**Product**
A folding multi-tool: pliers, a locking knife and saw, and small tools, carried in a pocket or on a cord.

**Who needs it**
Campers, cyclists and repair staff who want one tool always with them.

**Volume and cost**
- 300,000 a year
- Factory cost at most €20

**Size**
- Folded, lanyard loop stowed: at most 110 × 40 × 25 mm over everything
- Mass at most 220 g

**Pliers**
- Open by themselves
- Hold 10 mm rod; closed tips enter a 5 mm hole
- Cut 2 mm soft steel wire with under 250 N of squeeze
- Survive a 300 N squeeze at mid-grip without bending

**Knife and saw**
- Open with one hand while the tool is folded, and lock
- Knife 60 to 75 mm long, measured from the handle
- Saw cuts 25 mm green branches and takes 100 N on its teeth, 40 mm from its hinge
- A locked blade holds 50 N pushing it shut, 40 mm from its hinge

**Small tools**
- Slotted drivers 0.5 × 3 and 1 × 5.5 mm (ISO 2380); the large one takes 1 N m
- Cross driver No. 1 (ISO 8764), usable on No. 2 for light work
- Drivers reach 20 mm beyond the handle and stay open when pushed
- File, short rule, serrated blade, can and bottle opener (100 N at a crown cap's skirt)

**Carrying and care**
- Clips over a 2.5 mm pocket hem
- Sweat, rain and grit; rinsed and oiled by the owner
- Pivots adjusted with a common T10 driver (ISO 10664)

**The maker**
- A metal-goods maker with its own press shop
- Presses take strip up to 4 mm thick
- No welding

---

## What the hand does to the tool

I take mid-grip as 60 mm behind the plier handles' hinges. The jaws turn 14 mm ahead of those hinges, so 300 N gives 300 × 74 = 22 N m at the jaw pivot. Each handle also tries to bend at its hinge with 300 × 60 = 18 N m. That second moment decides the handles.

The saw load is 100 × 40 = 4 N m against its open stop. The closing load on a locked blade is 2 N m.

## Fitting pliers and two long blades into 110 mm

| Choice | Option | Sized at the limit | Result |
|---|---|---|---|
| Pliers | Rigid handles | 58 mm from hinge to tips + 91 mm of handle = 149 mm | Too long |
| | Jaws fold between the handles | 98 mm | Chosen |
| Knife and saw | Inside the handles | Handles must be unfolded first | Fails one-hand opening |
| | On opposite faces | 21.4 + 4.5 = 25.9 mm thick | Too thick |
| | Side by side on one face | 21.4 mm thick | Chosen |
| Handles | Milled channels | Long cutting time, 600,000 a year | Fails the cost aim |
| | Folded 1 mm sheet | One die makes channel and springs | Chosen |
| Jaws | Pressed plates | An 8.5 mm tang needs three plates, joined without welding | Rejected |
| | Castings | One piece | Chosen |

Each handle is a U-channel, 9.1 mm wide inside. Sheet of 1.5 mm would add about 24 g (two handles × 3,050 mm² × 0.5 mm) of the 33 g of mass slack, and make the springs cut from it 3.4 times as stiff. The channel's floor lies outside when folded and inside when the pliers are in use.

## Carrying the squeeze past a thin hinge

Each handle swings 172° on a 4.97 mm post through its jaw's tang. At full travel a shoulder on the tang meets the end of the channel's floor, 7.1 mm from the post. The force there is 18,000 / 7.1 = 2,540 N. On the 6.1 mm of flat floor, 1 mm thick, that is about 415 MPa. The tang and one 0.5 mm spacer fill the channel, so both walls share the load.

A leaf spring riveted to each floor presses on the tang. Flats on the tang hold the handle folded or open.

## Jaws that open, grip and cut

The jaws cross on a shouldered rivet and open 25°. A coil spring of 0.45 mm wire sits in a pocket between the hubs and pushes with about 12 N shut and 7 N open. A pin running in the same pocket stops the opening.

- **Rod:** 20 mm from the rivet, the open face stands 4.3 mm off the centre line and the pipe grip is 2 mm deeper. That gives 6.3 mm for a 5 mm radius.
- **Wire:** bypass cutters lie 10 to 13 mm from the rivet. Soft 2 mm wire needs about 1,100 N (3.14 mm² × 350 MPa), so at the far end the hand gives 1,100 × 13 / 74 = 193 N.
- **Tips:** together 3.6 × 2.4 mm, 4.3 mm across corners.

## Locks without extra pieces

A leaf slit from the channel's wall springs up behind the open blade and wedges under an 8° ramp on its heel. A separate lock bar and spring would add pieces and cost to each handle. A ball pressed into the same leaf drops into a dimple and holds the blade shut. Another tab of the wall is the blade's stop; the saw loads it with 4,000 / 7.1 = 560 N.

The saw has 60 mm of teeth, which leaves a 35 mm stroke through a 25 mm branch. The covers are cut away over the thumb slots, and their rolled flanges guard the edges.

## Small tools in what room is left

Three tools turn at the rear of the knife handle; two drivers and the lanyard ring turn in the other. Each stack is 9.0 mm thick, leaving 0.1 mm of play. The clip's post ends 0.5 mm short of its screw's head, like the other rear post: one that came within 0.05 mm would stop its screw before the 0.1 mm was taken up. A tongue cut from the floor presses on a flat of each tool, shut and open. Open tools stand 2° past straight, so a push along the handle holds them on their stop. The file's slotted tip is off-centre and lies only 0.15 mm past its pivot (41.5 × sin 2° − 1.3).

Shut, the tools lean 6° toward the floor. A window there takes in the file's tip and lets the opener's hook through. The file's edge lies 2.8 mm off its pivot's centre line; at 3.9 mm the tip would stand 1 mm out of the folded handle's back, where the hand presses. The small slotted tip is on the file, which saves a tool.

## Pieces, materials and processes

| Piece | Material | Process | What it asks of the shape |
|---|---|---|---|
| Handles | 420, 1 mm | Progressive die, harden, tumble | 1.5 mm bend radius, round-ended slits |
| Covers | 304, 1 mm | Blank, emboss, flange, pierce, polish | Shallow embossing; windows pierced last |
| Jaws | 420 | Lost-wax casting, machine, harden, grind | Fillets; stock on hub and tang faces |
| Knife, saw, serrated blade | 420 | Blank, ream, mill the saw's gullets, harden, grind | Flat stock, bevels ground after hardening |
| File, drivers, opener | 420 | Blank, cut teeth and flutes soft, harden, grind | 2 or 3 mm stock |
| Lanyard ring | 420 | Blank, harden, tumble | 1.5 mm stock |
| Posts, jaw rivet | 420 | Cold head; tap the posts | Plain stepped rounds |
| Screws | 304 | Cold head, roll threads | Head no larger than the wire can fill |
| Tang springs | 301 | Stamp and bend | Bent further than they sit |
| Jaw spring | 301 | Coil | Free length 14.8 mm, fitted 9 mm |
| Clip | 420 | Blank, bend, harden, polish | Bends across the grain |
| Blade washers | Phosphor bronze | Blank, tumble | Flat ring |
| Fillers and spacers | 304 | Made as plain rings | One bore |

The cost aim decides the handles: lock leaf, blade stop and back spring all come from the one pressed sheet. It also keeps the covers in unhardened 304. Floor rivets, 1.5 mm balls and the 2 × 6 mm grooved pin are bought.

## Assembly from the jaws outwards

1. Press the pin into the upper jaw. Put the spring in the lower jaw, join them and set the rivet.
2. Fit a ball and a riveted tang spring to each handle.
3. Stack the small tools on a tapered pin, which lifts the back spring. The rear post pushes it out; the clip goes on with the knife side's post.
4. Slide the handles over the tangs, slip in the spacers and fit the front posts.
5. Add washers, blades, cover spacers and covers. Drive four T10 screws with thread locker.
6. Oil, then try the locks and the jaw return.

## Check against the brief

| Target | Verdict |
|---|---|
| 110 × 40 × 25 mm | Met: 98 × 35 × 21.4 mm, over saw back, opener hook, screw heads and clip |
| 220 g | Met: 187 g |
| Self-opening | To be tested |
| 10 mm rod; 5 mm hole | Met |
| 2 mm wire under 250 N | 193 N calculated; to be tested |
| 300 N squeeze | Missed: estimate 1,250 MPa at the worst handle notch, yield about 1,300, which is too little margin |
| One-hand opening | To be tested |
| Knife 60 to 75 mm | Met: 66 mm |
| 25 mm branch; 100 N on saw | To be tested |
| 50 N closing a locked blade | Missed for a worn lock, which could let go; for a new one to be tested, estimated limit 5 N m against 2 |
| Slotted tips; 20 mm reach | Met: 0.5 × 3 and 1 × 5.5 mm, at least 25 mm past their own handle |
| Cross driver No. 1, light work on No. 2 | To be tested: the tip is a No. 1 form flattened to 3 mm |
| File, rule, serrated blade, opener | Fitted; cutting to be tested. Missed: a lock for the serrated blade |
| 1 N m on large driver | About 620 MPa in shear at the tip; to be tested |
| Drivers stay open when pushed | To be tested; how far off-centre a push the file's tip can take is still to be worked out, and its place on the file with it |
| 100 N at a cap | About 440 MPa in the hook; to be tested |
| 2.5 mm hem | Met: 3 mm gap |
| Sweat, rain, grit | Stainless and bronze; to be tested |
| T10 adjustment | Partly met: all four screws set their pivot's play, but the jaw rivet cannot be adjusted. Will the buyer take a riveted jaw pivot? |
| €20 | Not costed, which must be done for 300,000 a year before release; pressed handles, cast jaws and plain 304 covers serve it |

I accept these weak spots, except where a change is named here or in the table:
- The handle notch has almost no margin at 300 N. Hardened sheet can snap in the hand, so it must be 1.2 mm: 1,250 / 1.2 = 1,040 MPa, for about 10 g more. Where the 0.2 mm goes is still to be worked out: outward, it cuts the gap between the open handles from 0.6 to 0.2 mm; inward, it drives the back spring into the small tools. The springs cut from the sheet become 1.7 times as stiff and must be set anew.
- The lock leaf has about 0.08 mm in reserve, and pivot play uses most of it. A worn lock could let the blade shut on fingers, so leaf and ramp must be reworked to take up play and wear together. The ramp's angle and the leaf's travel are still to be worked out.
- Small tools have a detent, not a lock. It holds about 90 N mm, or 2.6 N sideways at a driver's tip. The serrated blade could shut on fingers, so it must lock open, in a way still to be worked out: this short tongue cannot be made as firm as a pocket knife's spring.

- The saw is hardened to 53 HRC and the knife to 55, so the saw's teeth wear sooner.
- The opener's hook stands 1.9 mm out of the folded handle's back. The hand presses there, so the hook's edges are bevelled by 0.3 mm, but it can still be felt.
- Nothing is sealed, so grit must be rinsed out.

The model that follows doesn't have the thicker sheet, the reworked lock leaf and ramp or a lock for the serrated blade. These hold up its release, and so do the costing and the buyer's answer on the jaw rivet.

design.py (build123d, millimetres) builds the pieces and their assembly, and ends with product, the parts list, where each made piece names the folder of its shop programs. Its other words: bodies: what moves as one, the first standing still; joins: how the copies of a body hold; joints: a tree, each at 0 in the pose drawn; stops: copies that meet at the end of a range; followers: pushed along until they touch; springs: their two ends; order: each copy with the way it comes from, and how far; show: about six seconds of the product at work; stands: false if it is held, hung or bolted down; limbs: a latch, tab or flap that bends as part of its piece; yearly: how many are made in a year; spec: the ratings, loads, sizes and flows of such a product. Part 1 of 2:

FILE: design.py
"""Folding multi-tool: spring pliers, locking knife and saw, five small tools, lanyard ring and pocket clip."""
from math import atan, copysign, cos, degrees, radians, sin, sqrt, tan

from build123d import *


# An outline is a list of corners, (x, y) or (x, y, radius). The front pivots lie at x = 0.
# A bevel is (edge, z, angle): the metal lies left of the edge and rises from z; a negative angle is on the underside.
THROUGH = 18  # length of a cut that runs right through

# Pivots
FRONT_Y, REAR_Y, SAW_REAR, KNIFE_REAR = 8.1, 8.5, 78, 85
SAW_PIVOTS, KNIFE_PIVOTS = [(0, FRONT_Y), (SAW_REAR, REAR_Y)], [(0, -FRONT_Y), (KNIFE_REAR, -REAR_Y)]
HEAD_D, HEAD_H, HEAD_RIM, HEAD_FLAT, DOME_R = 7.8, 2, 0.3, 3.4, 5
LOBE, HOLLOW, SOCKET_DEPTH = (1.6, 0.22), (0.95, 0.5), 1.3  # corners and radii of the ISO 10664 T10 socket, 2.8 by 2.05
PLAY, POST_D, POST_L = 0.1, 4.97, 15.1  # a post ends short of its screw's head, so the screw takes up the side play
POST_LEAD = 0.3  # chamfer with which a post follows the assembly pin through its stack
BORE, TOOL_BORE, LOOSE_BORE = 5, 5.1, 5.2  # in handles and blades; in jaws and small tools; in what is only punched
THREAD, PITCH, SCREW_L, TAP_DEPTH, DRILL_DEPTH = 3, 0.5, 6, 7, 9  # M3
MOUTH_D, MOUTH_DEPTH = 3.2, 0.8  # room in a post for the screw's plain neck
WASHER_D, WASHER_T, FILLER_T, SPACER_D = 9, 0.5, 1.5, 8

# Handles
SHEET, BEND_R, SLIT, TIP_SLIT, SLIT_R = 1, 1.5, 1.2, 1.5, 1.1
INSIDE = 9 + PLAY
FLOOR = 15.7
WALL, FLOOR_HALF = FLOOR - SHEET - BEND_R, INSIDE / 2 - BEND_R
FLOOR_START, WINDOW_START, WINDOW_SILL = -2, 41.5, 1.3
WINDOW_RAMP, SAW_RAMP, KNIFE_RAMP = 1.5, 5, 1
BRIDGE_FRONT, BRIDGE_BACK = 20, 11  # ahead of the rear pivot
WALL_NOSE = [(-6.4, WALL, 4), (-6.4, 0.9, 5), (9, 0.9, 3), (12, 0, 3)]
SAW_TAIL, KNIFE_TAIL = [(88, 0, 2.5), (81.5, WALL, 3)], [(90.1, 0, 3), (92, WALL, 4.5)]
FINGER_NOTCH = [(-30, 0, 3), (-25, 3.5, 5), (-17, 3.5, 5), (-12, 0, 3)]  # from the rear pivot: it bares the nail lugs
FLOOR_SLOT = 30, 39.8, -1, 1, 0.9  # in the knife handle
TONGUE_L, TONGUE_W, TONGUE_FLARE, TONGUE_ANGLE, TONGUE_LIFT = 13.2, 7.6, 4, 6, 1.7  # the back spring
TONGUE_ROOT, TONGUE_NECK, SLIT_ANGLE = 17, 2.75, 75  # two round-ended slits free it so far ahead of the rear pivot
HEEL, HEEL_RAMP = 4, 8  # the lock leaf wedges under this ramp on the blade, and takes up 0.1 of play and wear
LEAF_LOCKED, LEAF_SHUT = 2.2, 0.68  # degrees: behind an open blade, under a shut one
LEAF_FREE, TONGUE_PRELOAD = 4.7, 3  # degrees: both springs are bent further than they sit
LEAF_ROOT, LEAF_OUTER = 35.4, 12.5
LEAF_TIP, LEAF_INNER, TIP_INNER = HEEL + 0.04, 7.8, 8.4  # the leaf tapers from root to tip
LEAF_CORNER, CORNER_ANGLE = 5.5, 60  # its inner corner is cut back round the washer
EYE = [(LEAF_TIP - TIP_SLIT, 10.8, 1.5), (3.65, 9.5, 2.8), (3.65, TIP_INNER - SLIT, SLIT)]  # the wall ahead of the leaf
BALL_X, BALL_Y, BALL_D, BALL_OUT = 6.9, 10.6, 1.5, 0.35  # the detent ball in the leaf
BALL_SEAT, DIMPLE_DEPTH, DIMPLE_LEAD = 1.4, 0.6, 1.5  # the blade's dimple is 1.5 degrees off the ball, which so pulls it shut
PAD_END, PAD_NECK = 15.3, 12.1
PAD_TOP = WALL - PLAY  # the thumb pad ends short of the bend
STOP_FRONT, STOP_BACK, STOP_FOOT, STOP_RELIEF, STOP_H = -2.5, 5.5, 3, 3.9, 2.8  # the tab that stops an open blade
ROOT_R, ROOT_RELIEF = 1.2, 1.3  # both roots of the bend that joins the lock wall's eye to the floor are round
LOCK_NOSE = [(FLOOR_START, WALL), (FLOOR_START, WALL - ROOT_RELIEF, ROOT_R), (WALL_NOSE[0][0], WALL - ROOT_RELIEF, 3),
             (WALL_NOSE[0][0], STOP_RELIEF, 2.5), (STOP_FRONT, STOP_RELIEF, 0.8), (STOP_FRONT, STOP_FOOT),
             (STOP_BACK + BEND_R, STOP_FOOT)]  # from the stop a straight tie carries the squeeze past the leaf

# Covers
COVER_R, SEAT_D = 1.6, 8.8
COVER_T, FLANGE_H, COIN_DEPTH = 1, 4.4, 0.3
SEAM, SEAM_GAP = [(7.9, 1, 0), (33, 2.2, 400), (76.5, -0.1, 20)], 0.6
WALL_SEAM = [(*SEAM[1][:2], 100), SEAM[2], (88, 1, 2.5)]  # the walls follow the seam, so no flange sweeps over the other handle
SAW_FLANGE = [*((x, y + SEAM_GAP / 2, r) for x, y, r in SEAM), (89.4, 1.5, 2.4), (81.8, 13.7, 6), (75, 14.5)]
SAW_RIM = [(75, 13.2, 0.4), (74.1, 13.2, 0.4), (74.1, 14.5, 0.3), (64, 15.7, 18), (51.2, 10.5, 15), (8, 8.4, 3), (4.4, 15.1, 3.5),
           (-5.3, 13.7, 4.5), (-7, 0.2, 5.5), (7, 0.7, 0.3), (7, 2.1, 0.4), (7.9, 2.1, 0.4)]
SAW_PANEL = [(8.2, 6.9, 1.3), (9.5, 3.1, 0.8), (33, 4.3, 400), (65, 2.9, 0.8), (65.7, 4.9, 0.8), (53.2, 9.4, 3)]
SAW_WINDOWS = [[(59.6, 9.2, 1), (73.3, 4.3, 1), (71.7, 10.8, 0.8), (64.3, 11.5, 6)], [(79.5, 2.3, 0.9), (85.9, 3.1, 0.9), (82.9, 7.1, 0.9)]]
KNIFE_FLANGE = [(82.1, -14.7), (92, -12.6, 5), (90.1, 0.9, 3), *((x, y - SEAM_GAP / 2, r) for x, y, r in SEAM[::-1])]
KNIFE_RIM = [(7.9, -0.7, 0.4), (7, -0.7, 0.4), (7, 0.1, 0.3), (-6.8, -1, 5.5), (-5.9, -14.5, 5), (6, -14.4, 4.5), (8.2, -7.3, 3.5),
             (23.5, -6.7, 30), (44, -13.2, 20), (73, -15.5, 40), (81.1, -15, 0.3), (81.1, -13.4, 0.4), (82.1, -13.4, 0.4)]
KNIFE_PANEL = [(8.9, -1.2, 1.2), (8.1, -4.3, 1.2), (26, -5.3, 20), (44, -9.8, 20), (70.6, -11.6, 3), (77.2, -5.3, 1.2), (76, -3.4, 1), (33, 0.1, 300)]
KNIFE_WINDOWS = [[(72.7, -13.1, 1.2), (81.1, -12.3, 1), (79.9, -6, 1)], [(81.6, -2.1, 0.8), (81.7, -4, 0.8), (88.4, -3.9, 1), (88.1, -1.3, 1)]]

# Knife and saw: the pivot is the origin, the point lies toward +x, the back toward +y
BLADE_T, BLADE_TANG_R, BLADE_SHOULDER, SAW_SWING, KNIFE_SWING = 2.5, 5.9, 7.6, 182, 180
BLADE_NECK = [(-STOP_FRONT, BLADE_SHOULDER, 0.2), (-STOP_FRONT, 5.5, 0.5), (0, 5.5), (0, -5.8)]
SAW_OUTLINE = [(9.8, -5.4), (70.1, -0.7), (74.2, 5.5, 1.7), (45, 5.3, 70), (27, 10.3, 12), (5, 8.4, 0.6), (4, BLADE_SHOULDER, 0.6)]
SAW_SLOT = [(9.7, 3.3, 1.5), (18, 3.6, 30), (26.3, 5.2, 1.1), (26.3, 7.4, 1.1), (18, 7.9, 40), (9.7, 7.2, 1.5)]
TOOTH_LINE = Location((13, -4.6), 3.7)
TEETH, TOOTH_PITCH, TOOTH_H, TOOTH_FACE, TOOTH_BACK = 14, 4.4, 2.3, 20, 40
GULLETS = [(-0.9, 0.5, TEETH), (2, -0.5, TEETH - 1)]  # beside a large tooth: place, skew through the blade, count
PLUNGE, SAW_L, SAW_DEPTH = -4.7, 62, 14.2
SAW_BACK_T, SAW_TAPER = 1.5, 1.5  # the back is thinner than the teeth
SAW_BACK = [tuple((TOOTH_LINE * Pos(x, SAW_DEPTH)).position) for x in (SAW_L, PLUNGE)]
SAW_BEVELS = [(SAW_BACK, (BLADE_T + side * SAW_BACK_T) / 2, side * SAW_TAPER) for side in (1, -1)]
KNIFE_EDGE, KNIFE_GRINDS = [(10, -6.8), (55, -6.8, 70), (72.5, 0.5)], [(0.5, 7), (0.04, 18)]  # land and angle of each grind
KNIFE_OUTLINE = [(6, -5.8, 1), (7, -7.8, 1), (9.5, -7.8, 0.5), *KNIFE_EDGE, (42, 6.4, 120), (16, 8, 100)]
KNIFE_SLOT = [(10.3, 2.1, 1.5), (19, 1.9, 40), (27, 2.6, 1.1), (27, 4.8, 1.1), (18, 5.8, 40), (10.3, 5.5, 1.5)]
KNIFE_BEVELS = [(KNIFE_EDGE, (BLADE_T + side * land) / 2, side * angle) for land, angle in KNIFE_GRINDS for side in (1, -1)]

# Pliers, with the rivet at the origin and the lap face at z = 0
RIVET_X, HUB_R, HUB_T, JAW_FILLET = 14, 9, 4, 1
LAP_R, LAP_BACK, LAP_FRONT, LAP_FILLET = 9.6, -8, 6, 0.5
JAW_PIVOT, JAW_OPEN, HANDLE_SWING = (-RIVET_X, -FRONT_Y), 25, 172
TANG_TOP = INSIDE - PLAY - WASHER_T - HUB_T  # a tang fills its channel, so that its shoulder bears on the whole floor
TANG_R, TANG_FLAT, TANG_PAST = 4.8, 4.5, 4  # its flats hold the handle shut, and open against the shoulder
TANG_CORNER = sqrt(TANG_R**2 - TANG_FLAT**2)
JAW_SHOULDER = [(FLOOR_START, FRONT_Y - FLOOR), (FLOOR_START, -4.3, 0.5), (0, -4.3)]  # about the tang's bore, as the open handle lies
JAW_NECK = [(-12.4, -12.5), (2.9, -8.5)]
NOSE = [(5, HUB_R, HUB_T), (13.5, HUB_R, HUB_T), (25, 6, 3), (44, 1.8, 1.2)]  # x, width and half thickness
NOSE_L, NOSE_RELIEF = NOSE[-1][0], 0.5  # degrees: the tips meet first
CUTTER_END, CUTTER_LAP, CUTTER_ROOM = 13, 0.2, (13.6, 2.2, 2)
CUTTER_START, CUTTER_LAND, CUTTER_ANGLE = HUB_R + JAW_FILLET, 0.05, 60  # the ground bevel runs out into a cast fillet at the hub
CUTTER_BEVEL = ([(CUTTER_START, -CUTTER_LAP), (CUTTER_END, -CUTTER_LAP)], -CUTTER_LAND, -CUTTER_ANGLE)
GRIP_START, GRIP_TEETH, GRIP_PITCH, GRIP_DEPTH, GRIP_TOOTH = 15, 7, 1.4, 2, 0.5
FINE_START, FINE_TEETH, FINE_PITCH, FINE_DEPTH = 27, 14, 1.2, 0.3
RIVET_D, RIVET_TAIL, RIVET_HEAD, RIVET_HEAD_H, RIVET_UPSET = 6, 5, 7.5, 1.2, 7
RIVET_FLOAT = 0.05  # the head holds the cutters together, and leaves the jaws free for their spring
PIN_D, PIN_L, PIN_R, PIN_ANGLE, PIN_OUT = 2, 6, 5.5, 160, 2.2
SPRING_D, SPRING_WIRE, SPRING_COILS, SPRING_L, SPRING_FREE = 2.8, 0.45, 15, 9, 14.8  # about 12 N shut and 7 N open
POCKET_R, POCKET_W, POCKET_DEPTH, POCKET_FILLET = 5.3, 3.1, 3, 0.5
POCKET = Rot(0, 0, PIN_ANGLE) * Pos(POCKET_R, 0)
POCKET_ENDS = -PIN_R * sin(radians(JAW_OPEN)) - PIN_D / 2, PIN_D / 2 + SPRING_L + 2 * PLAY

# Tang spring: a leaf riveted to the floor of each handle; it presses on the jaw's tang with 90 to 140 N
FLOOR_RIVET_X, FLOOR_RIVET_D, FLOOR_RIVET_HEAD, FLOOR_RIVET_H = 24, 2, 3.5, 1.2  # DIN 660
STRIP_T, STRIP_W, STRIP_TIP, STRIP_KINK, STRIP_END, STRIP_PRELOAD = 1.5, 6, FLOOR_START + 0.2, 18, 28, 3
STRIP_ANGLE = degrees(atan((FLOOR - SHEET - STRIP_T - FRONT_Y - TANG_FLAT) / (STRIP_KINK + TANG_CORNER)))

# Small tools: the pivot is the origin, the tip lies toward +x, the side that folds to the floor toward +y
TOOL_T, DRIVER_T, CAM_R, CAM_FLAT, SPINE = 2, 3, 5.5, 5, -6
TOOL_SWING = 182 + TONGUE_ANGLE  # an open tool stands 2 degrees past straight, so that a push holds it on its stop
SHOULDER = TONGUE_L + PLAY / 2 - BRIDGE_BACK * cos(radians(TONGUE_ANGLE)) - (FLOOR - SHEET - REAR_Y) * sin(radians(TONGUE_ANGLE))
TOOL_NECK, TOOL_STOP = [(3.6, CAM_FLAT, 2), (0, CAM_FLAT)], [(0, -CAM_FLAT), (SHOULDER, -CAM_FLAT), (SHOULDER, -6.3, 0.2)]
LUG, LUG_FOOT, LUG_SUNK = [(-4.5, 0.5, 2), (0, 0, 0.6), (0, 1.4, 0.6), (-1.6, 1.8, 1)], -8, 0.8  # a hook for the nail


def lug(x, down_to=SPINE):
    """The corners of a nail lug that ends at x, just under the rim of the handle."""
    top = (LUG_SUNK - REAR_Y - x * sin(radians(TONGUE_ANGLE))) / cos(radians(TONGUE_ANGLE))
    return [(x + LUG_FOOT, SPINE, 3), *((x + dx, top + dy, r) for dx, dy, r in LUG), (x + LUG[-1][0], down_to, 0.9)]


FILE_L, FILE_EDGE, SMALL_TIP, SMALL_TIP_T = 41.5, 2.8, 3, 0.5  # ISO 2380 tip 0.5 x 3; shut, it stays inside the handle's back
FILE_OUTLINE = [*lug(21.5), (29, SPINE, 4), (37, FILE_EDGE - SMALL_TIP, 3), (FILE_L, FILE_EDGE - SMALL_TIP), (FILE_L, FILE_EDGE), (5, FILE_EDGE, 2)]
FILE_LINE, FILE_CUTS, FILE_PITCH = Location((12, 0), 39), 53, 0.47
FILE_RAKE, FILE_RELIEF = 5, 30  # each tooth has its steep face toward the tip
FILE_DEPTH = FILE_PITCH / (tan(radians(FILE_RAKE)) + 1 / tan(radians(FILE_RELIEF)))
FILE_STEP, FILE_STEP_L, FILE_STEP_DEPTH = Location((36, 1.6), 25), 8, 0.3
FILE_BEVEL = ([(FILE_L, SPINE), (FILE_L, CAM_FLAT)], TOOL_T - FILE_STEP_DEPTH - SMALL_TIP_T, -14)
RULE_START, RULE, TICK, LONG_TICK, TICK_DEPTH = 5, 38, 1.5, 2.5, 0.15  # millimetres from the tip
# The lip of the hook goes under a crown cap's skirt while the claw bears on its top
CAN_EDGE, STRIP_EDGE = [(39, 0), (31, -2.2)], [(20.2, 1), (18.2, 2.6)]
OPENER_OUTLINE = [*lug(25), (35.5, SPINE, 6), *CAN_EDGE, (28, -3, 3), (24.4, -1, 3), (25.3, 4.4, 2.5), (28.6, 4.7, 3), (30.7, 4.1, 0.25),
                  (29, 6.3, 3), (24, 5.9, 8), (21.4, 4.6, 0.4), (22.2, 3.3), *STRIP_EDGE, (9, 3.4, 5)]
HOOK_BACK, HOOK_BEVEL = [(30.19, 4.76), (29, 6.3, 3), (24, 5.9, 8), (22, 4.9)], 0.3  # the hand presses on it when the opener is shut
OPENER_BEVELS = [(CAN_EDGE, 0.05, 35), (STRIP_EDGE, 0.05, 50),
                 (HOOK_BACK, TOOL_T - HOOK_BEVEL, 45, 0.5, 1), (HOOK_BACK, HOOK_BEVEL, -45, 0.5, 1)]
SERRATED_LINE, SERRATED_L = Location((9, 3.3), -TONGUE_ANGLE), 32
SERRATED_EDGE = [tuple((SERRATED_LINE * Pos(x, 0)).position) for x in (SERRATED_L, 0)]
SERRATED_KICK = (8.3, CAM_FLAT - PLAY / 2, 0.6)  # it lands on the back spring, and keeps the shut point off the floor
SERRATED_OUTLINE = [*lug(18), (36, SPINE, 10), *SERRATED_EDGE, SERRATED_KICK]
SERRATED_BEVEL = (SERRATED_EDGE, 0.05, 20)
SCALLOPS, SCALLOP_PITCH, SCALLOP_R, SCALLOP_DEPTH, SCALLOP_ANGLE = 7, 4, 3, 0.7, 35
FLAT_L, CROSS_L, SHANK, FLAT_TIP_T, FLAT_TAPER = 35, 36, 2.75, 1, 7  # ISO 2380 tip 1 x 5.5
SHANK_ROOT, FLAT_WAIST = (12, SHANK, 6), (24, 2, 10)  # the waist clears the bend of the channel
FLAT_OUTLINE = [*lug(18.5, -SHANK), (FLAT_L, -SHANK), (FLAT_L, SHANK), FLAT_WAIST, SHANK_ROOT]
FLAT_BEVELS = [([(FLAT_L, SPINE), (FLAT_L, CAM_FLAT)], (DRIVER_T + side * FLAT_TIP_T) / 2, side * FLAT_TAPER) for side in (1, -1)]
POINT, POINT_ANGLE, WING = 0.6, 26.5, 0.25  # flattened ISO 8764 PH1 tip, which also reaches the floor of a No. 2 recess
FLUTE_L, FLUTE_D, FLUTE_R, FLUTE_ANGLE = 4, 4, 0.3, 5  # all four wings thicken from the point
POINT_L = (SHANK - POINT) / tan(radians(POINT_ANGLE))
CROSS_OUTLINE = [*lug(15.5, -SHANK), (CROSS_L - POINT_L, -SHANK), (CROSS_L, -POINT), (CROSS_L, POINT), (CROSS_L - POINT_L, SHANK), SHANK_ROOT]
CROSS_BEVELS = [([(CROSS_L, SPINE), (CROSS_L, CAM_FLAT)], DRIVER_T / 2 + side * POINT, side * POINT_ANGLE) for side in (1, -1)]
RING_D, RING_BORE, RING_X, RING_ANGLE = 14, 10, 18.3, 10
RING_NECK, RING_SWING = [(5, SPINE, 3), (10, -2, 4), (RING_X, -2), (RING_X, 3.5), (8, 3.5, 4)], 162

# Pocket clip, with the rear pivot at the origin
CLIP_T, CLIP_R, CLIP_W, CLIP_ANGLE, CLIP_PRELOAD = 0.8, 1.2, 9, 25, 2.5
CLIP_FOOT, CLIP_TOUCH, CLIP_DROP, KEY_X, KEY_W, KEY_H = 7, 50, 3, 5.5, 3, 2.5
KEY_START, CLIP_RAMP = KEY_X - CLIP_T / 2 - CLIP_R, CLIP_DROP / tan(radians(CLIP_ANGLE))
CLIP_L, CLIP_CREST = CLIP_TOUCH + CLIP_RAMP, (CLIP_R + CLIP_T / 2) * (1 / cos(radians(CLIP_ANGLE)) - 1)
CLIP_LINE = [(KEY_X, KEY_H), (KEY_X, 0), (-CLIP_FOOT, 0), (-CLIP_FOOT - CLIP_RAMP, -CLIP_DROP), (CLIP_RAMP - CLIP_TOUCH, -CLIP_DROP),
             (-CLIP_TOUCH, CLIP_CREST), (-CLIP_L, -CLIP_DROP)]

# Heights in the product
BLADE_GAP = BLADE_T + 2 * WASHER_T
Z_BACK = CLIP_DROP + CLIP_T
Z_INSIDE = Z_BACK + SHEET
Z_MID, Z_WALL = Z_INSIDE + INSIDE / 2, Z_INSIDE + INSIDE + SHEET
Z_BLADE, Z_TOP = Z_WALL + WASHER_T, Z_WALL + BLADE_GAP + COVER_T
CLIP_POST_L = POST_L + CLIP_T  # it also passes through the clip, and ends level with the other posts


def line(corners, close=False):
    spots, radii = [(c[0], c[1]) for c in corners], [c[2] if len(c) > 2 else 0 for c in corners]
    with BuildLine() as path:
        if any(radii):
            FilletPolyline(spots, radius=radii if close else radii[1:-1], close=close)
        else:
            Polyline(spots, close=close)
    return path.wire()


def outline(corners):
    with BuildSketch() as sketch:
        make_face(line(corners, close=True).edges())
    return sketch.sketch


def box(x0, x1, y0, y1, radius=0):
    return outline([(x0, y0, radius), (x1, y0, radius), (x1, y1, radius), (x0, y1, radius)])

def turned(corners, angle, to=(0, 0)):
    return [(*tuple(Vector(x, y).rotate(Axis.Z, angle) + to)[:2], *radius) for x, y, *radius in corners]


def cam(radius, flat, *angles):
    """A round tang with a flat toward each of these directions."""
    with BuildSketch() as sketch:
        Circle(radius)
        for angle in angles:
            add(box(flat, THROUGH, -radius, radius), rotation=angle, mode=Mode.SUBTRACT)
    return sketch.sketch


def along(corners, profile):
    """A profile (to the left, up) swept along a line of corners."""
    start = Vector(corners[0][:2])
    way = Vector(corners[1][:2]) - start
    with BuildPart() as part:
        with BuildSketch(Plane(start, x_dir=(-way.Y, way.X, 0), z_dir=way)):
            add(profile)
        sweep(path=line(corners))
    return part.part


def bevel(edge, z, angle, past=0.5, reach=THROUGH):
    """The wedge that the grinding wheel takes off; round a tight curve its reach must be short."""
    run, rise = reach * cos(radians(angle)), reach * sin(radians(angle))
    return along(edge, outline([(-past, z - past * rise / run), (run, z + rise), (-past, z + copysign(reach, angle))]))


def elbow(radius, thickness, leg=0):
    """Section of a quarter bend about the origin, from +x to +y, with a leg that runs on toward -y."""
    with BuildSketch() as sketch:
        Circle(radius + thickness)
        Circle(radius, mode=Mode.SUBTRACT)
        add(box(0, THROUGH, 0, THROUGH), mode=Mode.INTERSECT)
        if leg:
            add(box(radius, radius + thickness, -leg, 0))
    return sketch.sketch

def wall(corners, rear, keyed=False):
    with BuildSketch() as sketch:
        add(outline(corners))
        with Locations((0, FRONT_Y), (rear, REAR_Y)):
            Circle(BORE / 2, mode=Mode.SUBTRACT)
        if keyed:  # notch for the clip's key
            with Locations((rear + KEY_START, REAR_Y)):
                Rectangle(THROUGH, KEY_W + PLAY, align=(Align.MIN, Align.CENTER), mode=Mode.SUBTRACT)
    return sketch.sketch


def walls(rear, tail, side):
    """The back wall, and the wall under the blade; side is 1 on the saw handle and -1 on the knife handle."""
    seam = [(x, side * y + SEAM_GAP / 2, r) for x, y, r in WALL_SEAM]
    notch = [(rear + x, y, r) for x, y, r in FINGER_NOTCH]
    return wall(WALL_NOSE + notch + tail, rear, keyed=side < 0), wall(LOCK_NOSE + seam + tail[1:], rear)


def floor_holes(side):
    with BuildSketch() as sketch:
        with Locations((FLOOR_RIVET_X, 0)):
            Circle((FLOOR_RIVET_D + PLAY) / 2)
        if side < 0:
            add(box(*FLOOR_SLOT))
    return sketch.sketch


def leaf_room(top, radius=0):
    """The lock leaf with the slits round it; over the thumb pad it runs out through the bend."""
    with BuildSketch() as sketch:
        add(outline([(LEAF_TIP - TIP_SLIT, top, radius), *EYE, (LEAF_ROOT, LEAF_INNER - SLIT),
                     (LEAF_ROOT, LEAF_OUTER + SLIT), (PAD_END + SLIT, PAD_NECK + SLIT, 0.5), (PAD_END + SLIT, top)]))
        with Locations((LEAF_ROOT, LEAF_INNER - SLIT / 2), (LEAF_ROOT, LEAF_OUTER + SLIT / 2)):
            Circle(SLIT / 2)
    return sketch.sketch


def leaf_cut():
    """That room through wall and bend; its front corner at the floor is round."""
    with BuildPart() as part:
        with BuildSketch(Plane.XY.offset(FLOOR_HALF)):
            add(leaf_room(FLOOR))
        extrude(amount=THROUGH)
        with BuildSketch(Plane.XZ):
            add(box(LEAF_TIP - TIP_SLIT, WINDOW_START, FLOOR_HALF, THROUGH, ROOT_R))
        extrude(amount=-THROUGH, mode=Mode.INTERSECT)
    return part.part


def lock_leaf(tip=LEAF_TIP):
    corner = TIP_INNER + (LEAF_CORNER - tip) * tan(radians(CORNER_ANGLE))
    return outline([(LEAF_ROOT, LEAF_INNER), (LEAF_ROOT, LEAF_OUTER), (PAD_END + SLIT / 2, PAD_NECK, 1.4), (PAD_END, PAD_TOP, 0.5),
                    (tip, PAD_TOP, 0.5), (tip, corner, 0.5), (LEAF_CORNER, TIP_INNER, 0.5)])


def on_leaf(angle):
    """The underside of a lock leaf that stands up by this angle."""
    return Pos(LEAF_ROOT, 0, INSIDE / 2) * Rot(0, angle, 0) * Pos(-LEAF_ROOT, 0)


def tongue():
    side = [(0, TONGUE_NECK, 0), (SLIT, TONGUE_NECK, 1), (TONGUE_FLARE, TONGUE_W / 2, 1), (TONGUE_L, TONGUE_W / 2, 0.5)]
    return outline([(x, -y, r) for x, y, r in side] + side[::-1])


def tongue_slits(rear):
    """Each slit has one edge in the floor and one in the bend, both square to the sheet."""
    with BuildPart() as part:
        for angle, edges, mode in ((0, (TONGUE_NECK - FLOOR_HALF, THROUGH), Mode.ADD), (SLIT_ANGLE, (-THROUGH, 0), Mode.INTERSECT)):
            with BuildSketch(Plane(Pos(0, WALL, FLOOR_HALF) * Rot(90 + angle, 0, 0))):
                add(box(rear - TONGUE_ROOT, rear, *edges, SLIT_R))
            extrude(amount=-BEND_R - 2 * SHEET, mode=mode)
        mirror(about=Plane.XY)
    return part.part


def ramp(x, length):
    """The upper bend of a handle, running out into the wall from x over that length."""
    plane = Plane((x, WALL, FLOOR_HALF), x_dir=(0, 1, 0), z_dir=(1, 0, 0))
    with BuildPart() as part:
        with BuildSketch(plane):
            add(elbow(BEND_R, SHEET))
        extrude(amount=length)
        quarter = plane * outline([(1, 0), (0, -1), (-3, -3), (3, -3), (3, 0)]).face()
        add(Solid.extrude_linear_with_rotation(quarter, plane.origin, (length, 0, 0), copysign(90, length)), mode=Mode.SUBTRACT)
    return part.part


def stop_plan(front, end):
    """The blade stop; its rear edge blends into the tie."""
    with BuildSketch() as sketch:
        add(box(front, STOP_BACK + BEND_R, end, STOP_FOOT))
        add(box(STOP_BACK, THROUGH, -THROUGH, STOP_FOOT, SLIT), mode=Mode.SUBTRACT)
    return sketch.sketch


def blade_stop():
    with BuildPart() as part:
        with BuildSketch(Plane.YZ):
            with Locations(Location((STOP_FOOT, INSIDE / 2 + SHEET + BEND_R), 180)):
                add(elbow(BEND_R, SHEET, STOP_H - BEND_R))
        extrude(amount=THROUGH, both=True)
        extrude(stop_plan(STOP_FRONT, 0), THROUGH, mode=Mode.INTERSECT)
    return part.part


def handle(rear, tail, run_out, leaf_angle, side):
    """A channel with its floor toward +y and its middle at z = 0."""
    with BuildPart() as part:
        with BuildSketch(Plane.YZ.offset(FLOOR_START)):  # floor and bends
            with Locations((WALL, FLOOR_HALF)):
                add(elbow(BEND_R, SHEET, FLOOR_HALF))
            mirror(about=Plane.XZ)
        extrude(amount=rear - BRIDGE_BACK - FLOOR_START)
        with BuildSketch(Plane.XZ):  # window for the tips of the small tools, rivet hole and slot
            add([box(WINDOW_START, rear - BRIDGE_FRONT, -WINDOW_SILL, THROUGH, SHEET), floor_holes(side)])
        extrude(amount=-THROUGH, mode=Mode.SUBTRACT)
        add([ramp(WINDOW_START, WINDOW_RAMP), ramp(rear - BRIDGE_FRONT, -run_out)])
        add(tongue_slits(rear), mode=Mode.SUBTRACT)
        for z, sheet in zip((-INSIDE / 2 - SHEET, INSIDE / 2), walls(rear, tail, side)):
            with BuildSketch(Plane.XY.offset(z)):
                add(sheet)
            extrude(amount=SHEET)
        add(leaf_cut(), mode=Mode.SUBTRACT)
        with BuildSketch(Plane(on_leaf(leaf_angle))):
            add(lock_leaf())
            with Locations((BALL_X, BALL_Y)):
                Circle(BALL_SEAT / 2, mode=Mode.SUBTRACT)
        extrude(amount=SHEET)
        with BuildSketch(Plane(Pos(rear - BRIDGE_BACK, FLOOR - SHEET) * Rot(-90, TONGUE_ANGLE, 0))):  # back spring
            add(tongue())
            add(box(-SHEET * tan(radians(TONGUE_ANGLE)), 0, -TONGUE_NECK, TONGUE_NECK))
        extrude(amount=SHEET)
        add(blade_stop())
    return part.part


def make_saw_handle():
    return handle(SAW_REAR, SAW_TAIL, SAW_RAMP, LEAF_LOCKED, 1)


def make_knife_handle():
    return handle(KNIFE_REAR, KNIFE_TAIL, KNIFE_RAMP, LEAF_SHUT, -1).mirror(Plane.XZ)


def make_detent_ball():
    with BuildPart() as part:
        Sphere(BALL_D / 2)
    return part.part


def strip_plan():
    with BuildSketch() as sketch:
        add(box(STRIP_TIP, STRIP_END, -STRIP_W / 2, STRIP_W / 2, STRIP_T / 2))
        add(floor_holes(1), mode=Mode.SUBTRACT)
    return sketch.sketch


def make_tang_spring():
    """It lies on the floor at z = 0, and rises from its kink to the tang."""
    under = [(STRIP_END, 0), (STRIP_KINK, 0), (FLOOR_START, (STRIP_KINK - FLOOR_START) * tan(radians(STRIP_ANGLE)))]
    with BuildPart() as part:
        with BuildSketch(Plane.XZ):
            add(outline(under + [(x, z + STRIP_T) for x, z in under[::-1]]))
        extrude(amount=STRIP_W, both=True)
        extrude(strip_plan(), THROUGH, both=True, mode=Mode.INTERSECT)
    return part.part


def make_floor_rivet():
    grip, shank, rim = SHEET + STRIP_T, FLOOR_RIVET_D / 2, FLOOR_RIVET_HEAD / 2
    with BuildPart() as part:
        with BuildSketch(Plane.XZ):
            with BuildLine():
                TangentArc((0, FLOOR_RIVET_H), (rim, 0), tangent=(1, 0))
                Polyline((rim, 0), (shank, 0), (shank, -grip), (rim, -grip))
                TangentArc((0, -grip - FLOOR_RIVET_H), (rim, -grip), tangent=(1, 0))
                Line((0, -grip - FLOOR_RIVET_H), (0, FLOOR_RIVET_H))
            make_face()
        revolve()
    return part.part


def cover(flange, rim, panel, windows, pivots):
    """A cover with its outer face at z = 0."""
    with BuildPart() as part:
        with BuildSketch():
            add(outline(flange + rim))
        extrude(amount=-COVER_T)
        add(along(flange, box(-PLAY, COVER_R, -FLANGE_H, PLAY)), mode=Mode.SUBTRACT)
        add(along(flange, Pos(COVER_R, -COVER_R) * elbow(COVER_R - COVER_T, COVER_T, FLANGE_H - COVER_R).mirror(Plane.YZ)))
        extrude(outline(panel), -COIN_DEPTH, mode=Mode.SUBTRACT)
        for window in windows:
            extrude(outline(window), -COVER_R, mode=Mode.SUBTRACT)
        with Locations(pivots[0]):
            CounterBoreHole(LOOSE_BORE / 2, SEAT_D / 2, COIN_DEPTH)
        with Locations(pivots[1]):
            Hole(LOOSE_BORE / 2)
    return part.part


def make_saw_cover():
    return cover(SAW_FLANGE, SAW_RIM, SAW_PANEL, SAW_WINDOWS, SAW_PIVOTS)


def make_knife_cover():
    return cover(KNIFE_FLANGE, KNIFE_RIM, KNIFE_PANEL, KNIFE_WINDOWS, KNIFE_PIVOTS)


def blade_blank(corners):
    with BuildSketch() as sketch:
        Circle(BLADE_TANG_R)
        add(outline(BLADE_NECK + corners))
    return sketch.sketch


def heel(side):
    """The ramp behind a blade; side is 1 if the lock leaf lies under it, and -1 if over it."""
    return Plane(Pos(-HEEL, 0, BLADE_T * (1 - side) / 2) * Rot(0, 90 - side * HEEL_RAMP, 0))


def dimple(side):
    """On the face that lies on the lock leaf: where the ball rests when the blade is shut."""
    angle = (SAW_SWING if side > 0 else KNIFE_SWING) - 180 + DIMPLE_LEAD
    return Plane(Vector(BALL_X, BALL_Y - FRONT_Y, BLADE_T * (1 - side) / 2).rotate(Axis.Z, angle), z_dir=(0, 0, -side))


def tool_blank(corners, shut=0, past=TOOL_SWING - 180):
    """A small tool on its cam: the back spring lies on one flat when it is shut, and on the other when it is open.
    shut and past turn these flats from the tool's axis."""
    with BuildSketch() as sketch:
        add(cam(CAM_R, CAM_FLAT, 90 + shut, past - 90))
        add(outline(turned(TOOL_NECK, shut) + turned(TOOL_STOP, past) + corners))
    return sketch.sketch


def ground(blank, thickness, bevels, bore=TOOL_BORE):
    """A blank with its bore and bevels."""
    with BuildPart() as part:
        extrude(blank, thickness)
        Hole(bore / 2)
        for each in bevels:
            add(bevel(*each), mode=Mode.SUBTRACT)
    return part.part


def make_knife():
    with BuildPart() as part:
        add(ground(blade_blank(KNIFE_OUTLINE), BLADE_T, KNIFE_BEVELS, BORE))
        extrude(outline(KNIFE_SLOT), BLADE_T, mode=Mode.SUBTRACT)
        split(bisect_by=heel(-1))
        with Locations(dimple(-1)):
            Hole(BALL_SEAT / 2, DIMPLE_DEPTH)
    return part.part


def make_saw():
    gullet = [(0, TOOTH_H), *((2 * TOOTH_H * tan(radians(angle)), -TOOTH_H) for angle in (-TOOTH_BACK, TOOTH_FACE))]
    with BuildPart() as part:
        add(ground(blade_blank(SAW_OUTLINE), BLADE_T, SAW_BEVELS, BORE))
        extrude(outline(SAW_SLOT), BLADE_T, mode=Mode.SUBTRACT)
        split(bisect_by=heel(1))
        with Locations(dimple(1)):
            Hole(BALL_SEAT / 2, DIMPLE_DEPTH)
        for first, skew, count in GULLETS:  # skewed in turn, so that each tooth is bevelled to a point on one face
            with BuildSketch(Plane(Pos(Z=BLADE_T) * TOOTH_LINE)):
                with Locations([(first + k * TOOTH_PITCH, 0) for k in range(count)]):
                    Polygon(gullet, align=None)
            way = Plane(TOOTH_LINE).x_dir * skew - Vector(0, 0, BLADE_T)
            extrude(amount=way.length, dir=way, mode=Mode.SUBTRACT)
    return part.part


def file_teeth():
    """Section of what is cut away over the teeth, as (x, z) along FILE_LINE. Face and back meet in a sharp crest."""
    crest, back = TOOL_T - PLAY / 10, FILE_DEPTH / tan(radians(FILE_RELIEF))
    teeth = [corner for k in range(1, FILE_CUTS + 1) for corner in ((k * FILE_PITCH - back, crest - FILE_DEPTH), (k * FILE_PITCH, crest))]
    return [(0, TOOL_T + 1), (0, crest), *teeth, (FILE_CUTS * FILE_PITCH, TOOL_T + 1)]


def make_file():
    with BuildPart() as part:
        add(ground(tool_blank(FILE_OUTLINE), TOOL_T, [FILE_BEVEL]))
        with BuildSketch(Plane(FILE_LINE * Plane.XZ.location)):
            add(outline(file_teeth()))
        extrude(amount=FILE_L, both=True, mode=Mode.SUBTRACT)
        with BuildSketch(Plane(Pos(Z=TOOL_T) * FILE_STEP)):  # the smooth flat of the small driver
            add(box(0, FILE_STEP_L, -FILE_STEP_L, 0))
        extrude(amount=-FILE_STEP_DEPTH, mode=Mode.SUBTRACT)
        with Locations([(FILE_L - k, FILE_EDGE - (TICK if k % 5 else LONG_TICK) + THROUGH / 2) for k in range(RULE_START, RULE + 1)]):
            Box(TICK_DEPTH * sqrt(2), THROUGH, TICK_DEPTH * sqrt(2), rotation=(0, 45, 0), mode=Mode.SUBTRACT)
    return part.part


def make_opener():
    return ground(tool_blank(OPENER_OUTLINE), TOOL_T, OPENER_BEVELS)


def scallops():
    return [SERRATED_LINE * Pos(SERRATED_L - SCALLOP_R - k * SCALLOP_PITCH, SCALLOP_R - SCALLOP_DEPTH) for k in range(SCALLOPS)]


def make_serrated_blade():
    with BuildPart() as part:
        add(ground(tool_blank(SERRATED_OUTLINE), TOOL_T, [SERRATED_BEVEL]))
        with Locations(scallops()):
            Cone(SCALLOP_R, SCALLOP_R + TOOL_T / tan(radians(SCALLOP_ANGLE)), TOOL_T, rotation=(0, 0, 90), align=None, mode=Mode.SUBTRACT)
    return part.part


def make_flat_driver():
    return ground(tool_blank(FLAT_OUTLINE), DRIVER_T, FLAT_BEVELS)


def flute_floor(side):
    """The plane of the two flutes in one face of the cross tip; it rises from the point."""
    return Pos(CROSS_L, 0, DRIVER_T / 2) * Rot(90 - side * 90, 0, 0) * Pos(Z=WING) * Rot(0, FLUTE_ANGLE, 0)


def flutes():
    """Where each flute leaves the point, in that plane."""
    return [Location((0, side * WING), -side * FLUTE_ANGLE) * Pos(0, side * FLUTE_D / 2) for side in (1, -1)]

def flute():
    with BuildPart() as part:
        with BuildSketch():
            SlotCenterToCenter(2 * FLUTE_L, FLUTE_D)
        extrude(amount=DRIVER_T)
        fillet(part.faces().sort_by(Axis.Z)[0].edges(), FLUTE_R)
    return part.part


def make_cross_driver():
    with BuildPart() as part:
        add(ground(tool_blank(CROSS_OUTLINE), DRIVER_T, CROSS_BEVELS))
        with Locations([flute_floor(side) * at for side in (1, -1) for at in flutes()]):
            add(flute(), mode=Mode.SUBTRACT)
    return part.part

def make_lanyard_ring():
    with BuildPart() as part:
        with BuildSketch():
            add(tool_blank(RING_NECK, shut=180 - RING_SWING, past=0))
            with PolarLocations(RING_X, 1, RING_ANGLE - TONGUE_ANGLE):
                Circle(RING_D / 2)
                Circle(RING_BORE / 2, mode=Mode.SUBTRACT)
        extrude(amount=FILLER_T)
        Hole(LOOSE_BORE / 2)
    return part.part


def lap():
    """The room for the other jaw's hub and cutter."""
    with BuildPart() as part:
        with BuildSketch():
            Circle(LAP_R)
            add([box(LAP_BACK, LAP_FRONT, -THROUGH, THROUGH), box(0, CUTTER_ROOM[0], -THROUGH, *CUTTER_ROOM[1:])])
        extrude(amount=INSIDE)
        fillet(part.faces().sort_by(Axis.Z)[0].edges(), LAP_FILLET)
    return part.part


def cutter_root():
    """The round gullet between hub and cutter, at the lap face."""
    with BuildSketch() as sketch:
        with Locations((CUTTER_START, -CUTTER_LAP - JAW_FILLET - HUB_T / 2)):
            SlotCenterToCenter(HUB_T, 2 * JAW_FILLET, rotation=90)
    return sketch.sketch


def jaw(stock=0):
    """What both jaws share: the hub under the lap face, and nose and tang on both sides of it. The casting has stock on lap and tang."""
    steps, shoulder = 2 * GRIP_TEETH, turned(JAW_SHOULDER, -HANDLE_SWING, JAW_PIVOT)
    grip = [(GRIP_START + k * GRIP_PITCH / 2, GRIP_DEPTH * sin(radians(180 * k / steps)) + k % 2 * GRIP_TOOTH) for k in range(steps, -1, -1)]
    with BuildPart() as part:
        for x, width, half in NOSE:
            with BuildSketch(Plane.YZ.offset(x)):
                add(outline([(0, -half), (width, -half, half / 3), (width, half, half / 3), (0, half)]))
        loft(ruled=True)
        with BuildSketch() as tang:  # its shoulder meets the floor of the open handle
            add(outline([(0, shoulder[0][1]), *shoulder, *JAW_NECK]))
            with Locations(JAW_PIVOT):
                add(cam(TANG_R, TANG_FLAT, -90, -90 - HANDLE_SWING - TANG_PAST))
        extrude(amount=TANG_TOP + stock)
        with BuildSketch(Plane.XY.offset(stock)) as hub:
            Circle(HUB_R)
            add([tang.sketch, box(0, NOSE[0][0], 0, HUB_R), box(0, CUTTER_END, -CUTTER_LAP, 0)])
            add(box(0, CUTTER_START, -CUTTER_LAP - JAW_FILLET, 0) - cutter_root())
            fillet(hub.vertices().sort_by_distance((-HUB_R, 0))[0], JAW_FILLET)
        extrude(amount=-HUB_T - stock)
        with BuildSketch(Plane.XY.offset(-CUTTER_LAND)):  # the gullet leans like the bevel
            add(cutter_root())
        extrude(amount=2 * HUB_T, dir=Vector(0, 1, 0).rotate(Axis.X, -CUTTER_ANGLE), mode=Mode.SUBTRACT)
        add(Pos(Z=stock) * lap(), mode=Mode.SUBTRACT)
        with BuildSketch(Plane(Location((NOSE_L, 0), -NOSE_RELIEF) * Pos(-NOSE_L, 0))):  # gripping face, pipe grip and fine teeth
            add(box(CUTTER_END, NOSE_L + 1, -1, 0))
            Polygon(grip, align=None)
            with Locations([(FINE_START + k * FINE_PITCH, 0) for k in range(FINE_TEETH)]):
                RegularPolygon(FINE_DEPTH, 4)
        extrude(amount=HUB_T, both=True, mode=Mode.SUBTRACT)
    return part.part


def spring_pocket():
    """The spring seats in the fillets of one end; the other end stops the pin when the jaws are open."""
    with BuildPart() as part:
        with BuildSketch(Plane(POCKET).offset(-POCKET_DEPTH)):
            add(box(-POCKET_W / 2, POCKET_W / 2, *POCKET_ENDS))
        extrude(amount=INSIDE)
        fillet(part.edges().sort_by(Axis.Z)[:-4], POCKET_FILLET)
    return part.part


def make_lower_jaw():
    with BuildPart() as part:
        add(jaw())
        add([spring_pocket(), bevel(*CUTTER_BEVEL)], mode=Mode.SUBTRACT)
        with Locations(JAW_PIVOT):
            Hole(TOOL_BORE / 2)
        with Locations(Plane.YX.offset(HUB_T)):
            CounterSinkHole(RIVET_TAIL / 2, RIVET_UPSET / 2, counter_sink_angle=90)
    return part.part


def make_upper_jaw():
    with BuildPart() as part:
        add(jaw())
        add(bevel(*CUTTER_BEVEL), mode=Mode.SUBTRACT)
        with Locations(JAW_PIVOT):
            Hole(TOOL_BORE / 2)
        with PolarLocations(PIN_R, 1, -PIN_ANGLE):
            Hole(PIN_D / 2)
        with Locations(Plane.YX.offset(HUB_T)):
            CounterBoreHole(RIVET_D / 2, RIVET_HEAD / 2 + PLAY, RIVET_HEAD_H + RIVET_FLOAT)
    return part.part


def make_jaw_rivet():
    """Its shoulder stands on the lower jaw, so that the upper jaw stays free."""
    with BuildPart() as part:
        Cylinder((RIVET_D - PLAY) / 2, HUB_T, align=None)
        with Locations((0, 0, HUB_T - RIVET_HEAD_H)):
            Cylinder(RIVET_HEAD / 2, RIVET_HEAD_H, align=None)
        with Locations((0, 0, -HUB_T)):
            Cylinder(RIVET_TAIL / 2, HUB_T, align=None)
            Cone(RIVET_UPSET / 2, RIVET_TAIL / 2, (RIVET_UPSET - RIVET_TAIL) / 2, align=None)
    return part.part


def make_jaw_pin():
    with BuildPart() as part:
        Cylinder(PIN_D / 2, PIN_L, align=None)
    return part.part


def ring(outer, height, bore=LOOSE_BORE):
    with BuildPart() as part:
        Cylinder(outer / 2, height, align=None)
        Hole(bore / 2)
    return part.part


def make_jaw_spring():
    return ring(SPRING_D, SPRING_L, SPRING_D - 2 * SPRING_WIRE)


def make_blade_washer():
    return ring(WASHER_D, WASHER_T)


def make_filler_ring():
    return ring(WASHER_D, FILLER_T)


def make_tang_spacer():
    return ring(WASHER_D, WASHER_T)


def make_cover_spacer():
    return ring(SPACER_D, BLADE_GAP)


def socket():
    return outline([(r * cos(radians(30 * k)), r * sin(radians(30 * k)), radius) for k, (r, radius) in enumerate([LOBE, HOLLOW] * 6)])


def button_section(shank, length, lead=PLAY):
    """Half of a domed head on its shank."""
    with BuildSketch() as sketch:
        with BuildLine():
            Polyline((HEAD_FLAT / 2, HEAD_H), (0, HEAD_H), (0, -length), (shank / 2 - lead, -length), (shank / 2, lead - length),
                     (shank / 2, 0), (HEAD_D / 2, 0), (HEAD_D / 2, HEAD_RIM))
            RadiusArc((HEAD_FLAT / 2, HEAD_H), (HEAD_D / 2, HEAD_RIM), DOME_R)
        make_face()
    return sketch.sketch


def button(shank, length, lead=PLAY):
    with BuildPart() as part:
        with BuildSketch(Plane.XZ):
            add(button_section(shank, length, lead))
        revolve()
        with BuildSketch(Plane.XY.offset(HEAD_H)):
            add(socket())
        extrude(amount=-SOCKET_DEPTH, mode=Mode.SUBTRACT)
    return part.part


def make_pivot_screw():
    return button(THREAD, SCREW_L)


def make_pivot_post(length=POST_L):
    with BuildPart() as part:
        add(button(POST_D, length, POST_LEAD))
        with Locations(Plane.YX.offset(length)):
            CounterBoreHole((THREAD - PITCH) / 2, THREAD / 2, TAP_DEPTH, DRILL_DEPTH)
            Hole(MOUTH_D / 2, MOUTH_DEPTH)
    return part.part


def make_clip_post():
    return make_pivot_post(CLIP_POST_L)


def clip_plan(key_end, tip):
    side = [(key_end, KEY_W / 2, 0), (KEY_START, KEY_W / 2, 0), (KEY_START, CLIP_W / 2, 2.5), (tip, CLIP_W / 2, 2)]
    return outline(side + [(x, -y, r) for x, y, r in side[::-1]])


def make_pocket_clip():
    with BuildPart() as part:
        with BuildSketch(Plane.XZ):
            trace(line([(x, z, CLIP_R + CLIP_T / 2) for x, z in CLIP_LINE]).edges(), CLIP_T)
        extrude(amount=THROUGH, both=True)
        extrude(clip_plan(THROUGH, -CLIP_L), THROUGH, both=True, mode=Mode.INTERSECT)
        Hole(TOOL_BORE / 2)
    return part.part


SAW_PIVOT, SAW_STACK, KNIFE_PIVOT, KNIFE_STACK = (Pos(at) for at in SAW_PIVOTS + KNIFE_PIVOTS)
HUB, OVER = Pos(RIVET_X, 0, Z_MID), Rot(180, 0, 0)
SPRING_AT = HUB * POCKET * Pos(0, PIN_D / 2, -POCKET_DEPTH / 2) * Rot(-90, 0, 0)


def layer(*below):
    """Height in a tool stack over these thicknesses; six faces share the stack's play."""
    return Pos(Z=Z_INSIDE + sum(below) + PLAY * (len(below) + 1) / 6)


def ball_at(side, leaf_angle):
    return Pos(Z=Z_MID) * on_leaf(leaf_angle) * Pos(BALL_X, side * BALL_Y, SHEET + BALL_OUT - BALL_D / 2)


if __name__ == "__main__":
    screw, post, washer, filler = make_pivot_screw(), make_pivot_post(), make_blade_washer(), make_filler_ring()
    tang_spacer, cover_spacer = make_tang_spacer(), make_cover_spacer()
    tang_spring, rivet, ball = make_tang_spring(), make_floor_rivet(), make_detent_ball()
    tool = KNIFE_STACK * Rot(0, 0, 180 + TONGUE_ANGLE)
    driver = SAW_STACK * Rot(0, 0, 180 - TONGUE_ANGLE) * Pos(Z=DRIVER_T) * OVER
    assembly = Compound(children=[
        HUB * make_lower_jaw(),  # Lower jaw-1
        HUB * OVER * make_upper_jaw(),  # Upper jaw-1
        HUB * make_jaw_rivet(),  # Jaw rivet-1
        HUB * Rot(0, 0, PIN_ANGLE) * Pos(PIN_R, 0, -PIN_OUT) * make_jaw_pin(),  # Jaw pin-1
        SPRING_AT * make_jaw_spring(),  # Jaw spring-1
        Pos(Z=Z_MID) * make_saw_handle(),  # Saw handle-1
        Pos(Z=Z_MID) * make_knife_handle(),  # Knife handle-1
        Pos(Z=Z_TOP) * make_saw_cover(),  # Saw cover-1
        Pos(Z=Z_TOP) * make_knife_cover(),  # Knife cover-1
        SAW_PIVOT * Pos(Z=Z_BLADE) * Rot(0, 0, 180) * make_saw(),  # Saw-1
        KNIFE_PIVOT * Pos(Z=Z_BLADE + BLADE_T) * OVER * make_knife(),  # Knife-1
        layer(FILLER_T) * tool * make_serrated_blade(),  # Serrated blade-1
        layer(FILLER_T, TOOL_T) * tool * make_file(),  # File-1
        layer(FILLER_T, TOOL_T, TOOL_T, FILLER_T) * tool * make_opener(),  # Opener-1
        layer() * SAW_STACK * Rot(0, 0, -TONGUE_ANGLE) * Pos(Z=FILLER_T) * OVER * make_lanyard_ring(),  # Lanyard ring-1
        layer(FILLER_T) * driver * make_cross_driver(),  # Cross driver-1
        layer(FILLER_T, DRIVER_T, FILLER_T) * driver * make_flat_driver(),  # Flat driver-1
        layer(FILLER_T, DRIVER_T) * SAW_STACK * filler,  # Filler ring-1
        layer() * KNIFE_STACK * filler,  # Filler ring-2
        layer(FILLER_T, TOOL_T, TOOL_T) * KNIFE_STACK * filler,  # Filler ring-3
        SAW_PIVOT * Pos(Z=Z_MID + HUB_T) * tang_spacer,  # Tang spacer-1
        KNIFE_PIVOT * Pos(Z=Z_MID - HUB_T - WASHER_T) * tang_spacer,  # Tang spacer-2
        *[Pos(0, side * (FLOOR - SHEET), Z_MID) * Rot(side * 90, 0, 0) * tang_spring for side in (1, -1)],  # Tang spring
        *[Pos(FLOOR_RIVET_X, side * FLOOR, Z_MID) * Rot(-side * 90, 0, 0) * rivet for side in (1, -1)],  # Floor rivet
        *[ball_at(side, angle) * ball for side, angle in ((1, LEAF_LOCKED), (-1, LEAF_SHUT))],  # Detent ball
        *[at * Pos(Z=z) * washer for at in (SAW_PIVOT, KNIFE_PIVOT) for z in (Z_WALL, Z_BLADE + BLADE_T)],  # Blade washer
        *[at * Pos(Z=Z_WALL) * cover_spacer for at in (SAW_STACK, KNIFE_STACK)],  # Cover spacer
        *[at * Pos(Z=Z_BACK) * OVER * post for at in (SAW_PIVOT, KNIFE_PIVOT, SAW_STACK)],  # Pivot post
        KNIFE_STACK * Pos(Z=CLIP_DROP) * OVER * make_clip_post(),  # Clip post-1
        KNIFE_STACK * Pos(Z=Z_BACK - CLIP_T / 2) * make_pocket_clip(),  # Pocket clip-1
        *[at * Pos(Z=Z_TOP - COIN_DEPTH) * screw for at in (SAW_PIVOT, KNIFE_PIVOT)],  # Pivot screw
        *[at * Pos(Z=Z_TOP) * screw for at in (SAW_STACK, KNIFE_STACK)],  # Pivot screw
    ])

UP, DOWN, FRONT, FAR, NEAR = [0, 0, 1], [0, 0, -1], [-1, 0, 0], [0, 1, 0], [0, -1, 0]
SMALL_TOOLS = [("Serrated blade", "Knife", KNIFE_STACK, DOWN, TOOL_SWING), ("File", "Knife", KNIFE_STACK, DOWN, TOOL_SWING),
               ("Opener", "Knife", KNIFE_STACK, DOWN, TOOL_SWING), ("Cross driver", "Saw", SAW_STACK, UP, TOOL_SWING),
               ("Flat driver", "Saw", SAW_STACK, UP, TOOL_SWING), ("Lanyard ring", "Saw", SAW_STACK, DOWN, RING_SWING)]
SAW_SHUT = {"Saw lock": LEAF_LOCKED, "Saw": SAW_SWING}


def made(material, *names, finish="stainless steel", **more):
    return {name: {"folder": name.lower().replace(" ", "_"), "material": material, "finish": finish, **more} for name in names}


def thread(male, start, length):
    return [{"male": male, "d": THREAD, "pitch": PITCH, "from": [0, 0, start], "to": [0, 0, start + length]}]


def hinge(name, on, at, axis, swing, **more):
    return {"name": name, "type": "hinge", "on": on, "moves": name, "at": at.position, "axis": axis, "range": [0, swing], **more}


def put(way, *copies):
    return [{"put": [copy], "from": way, "travel": 30} for copy in copies]
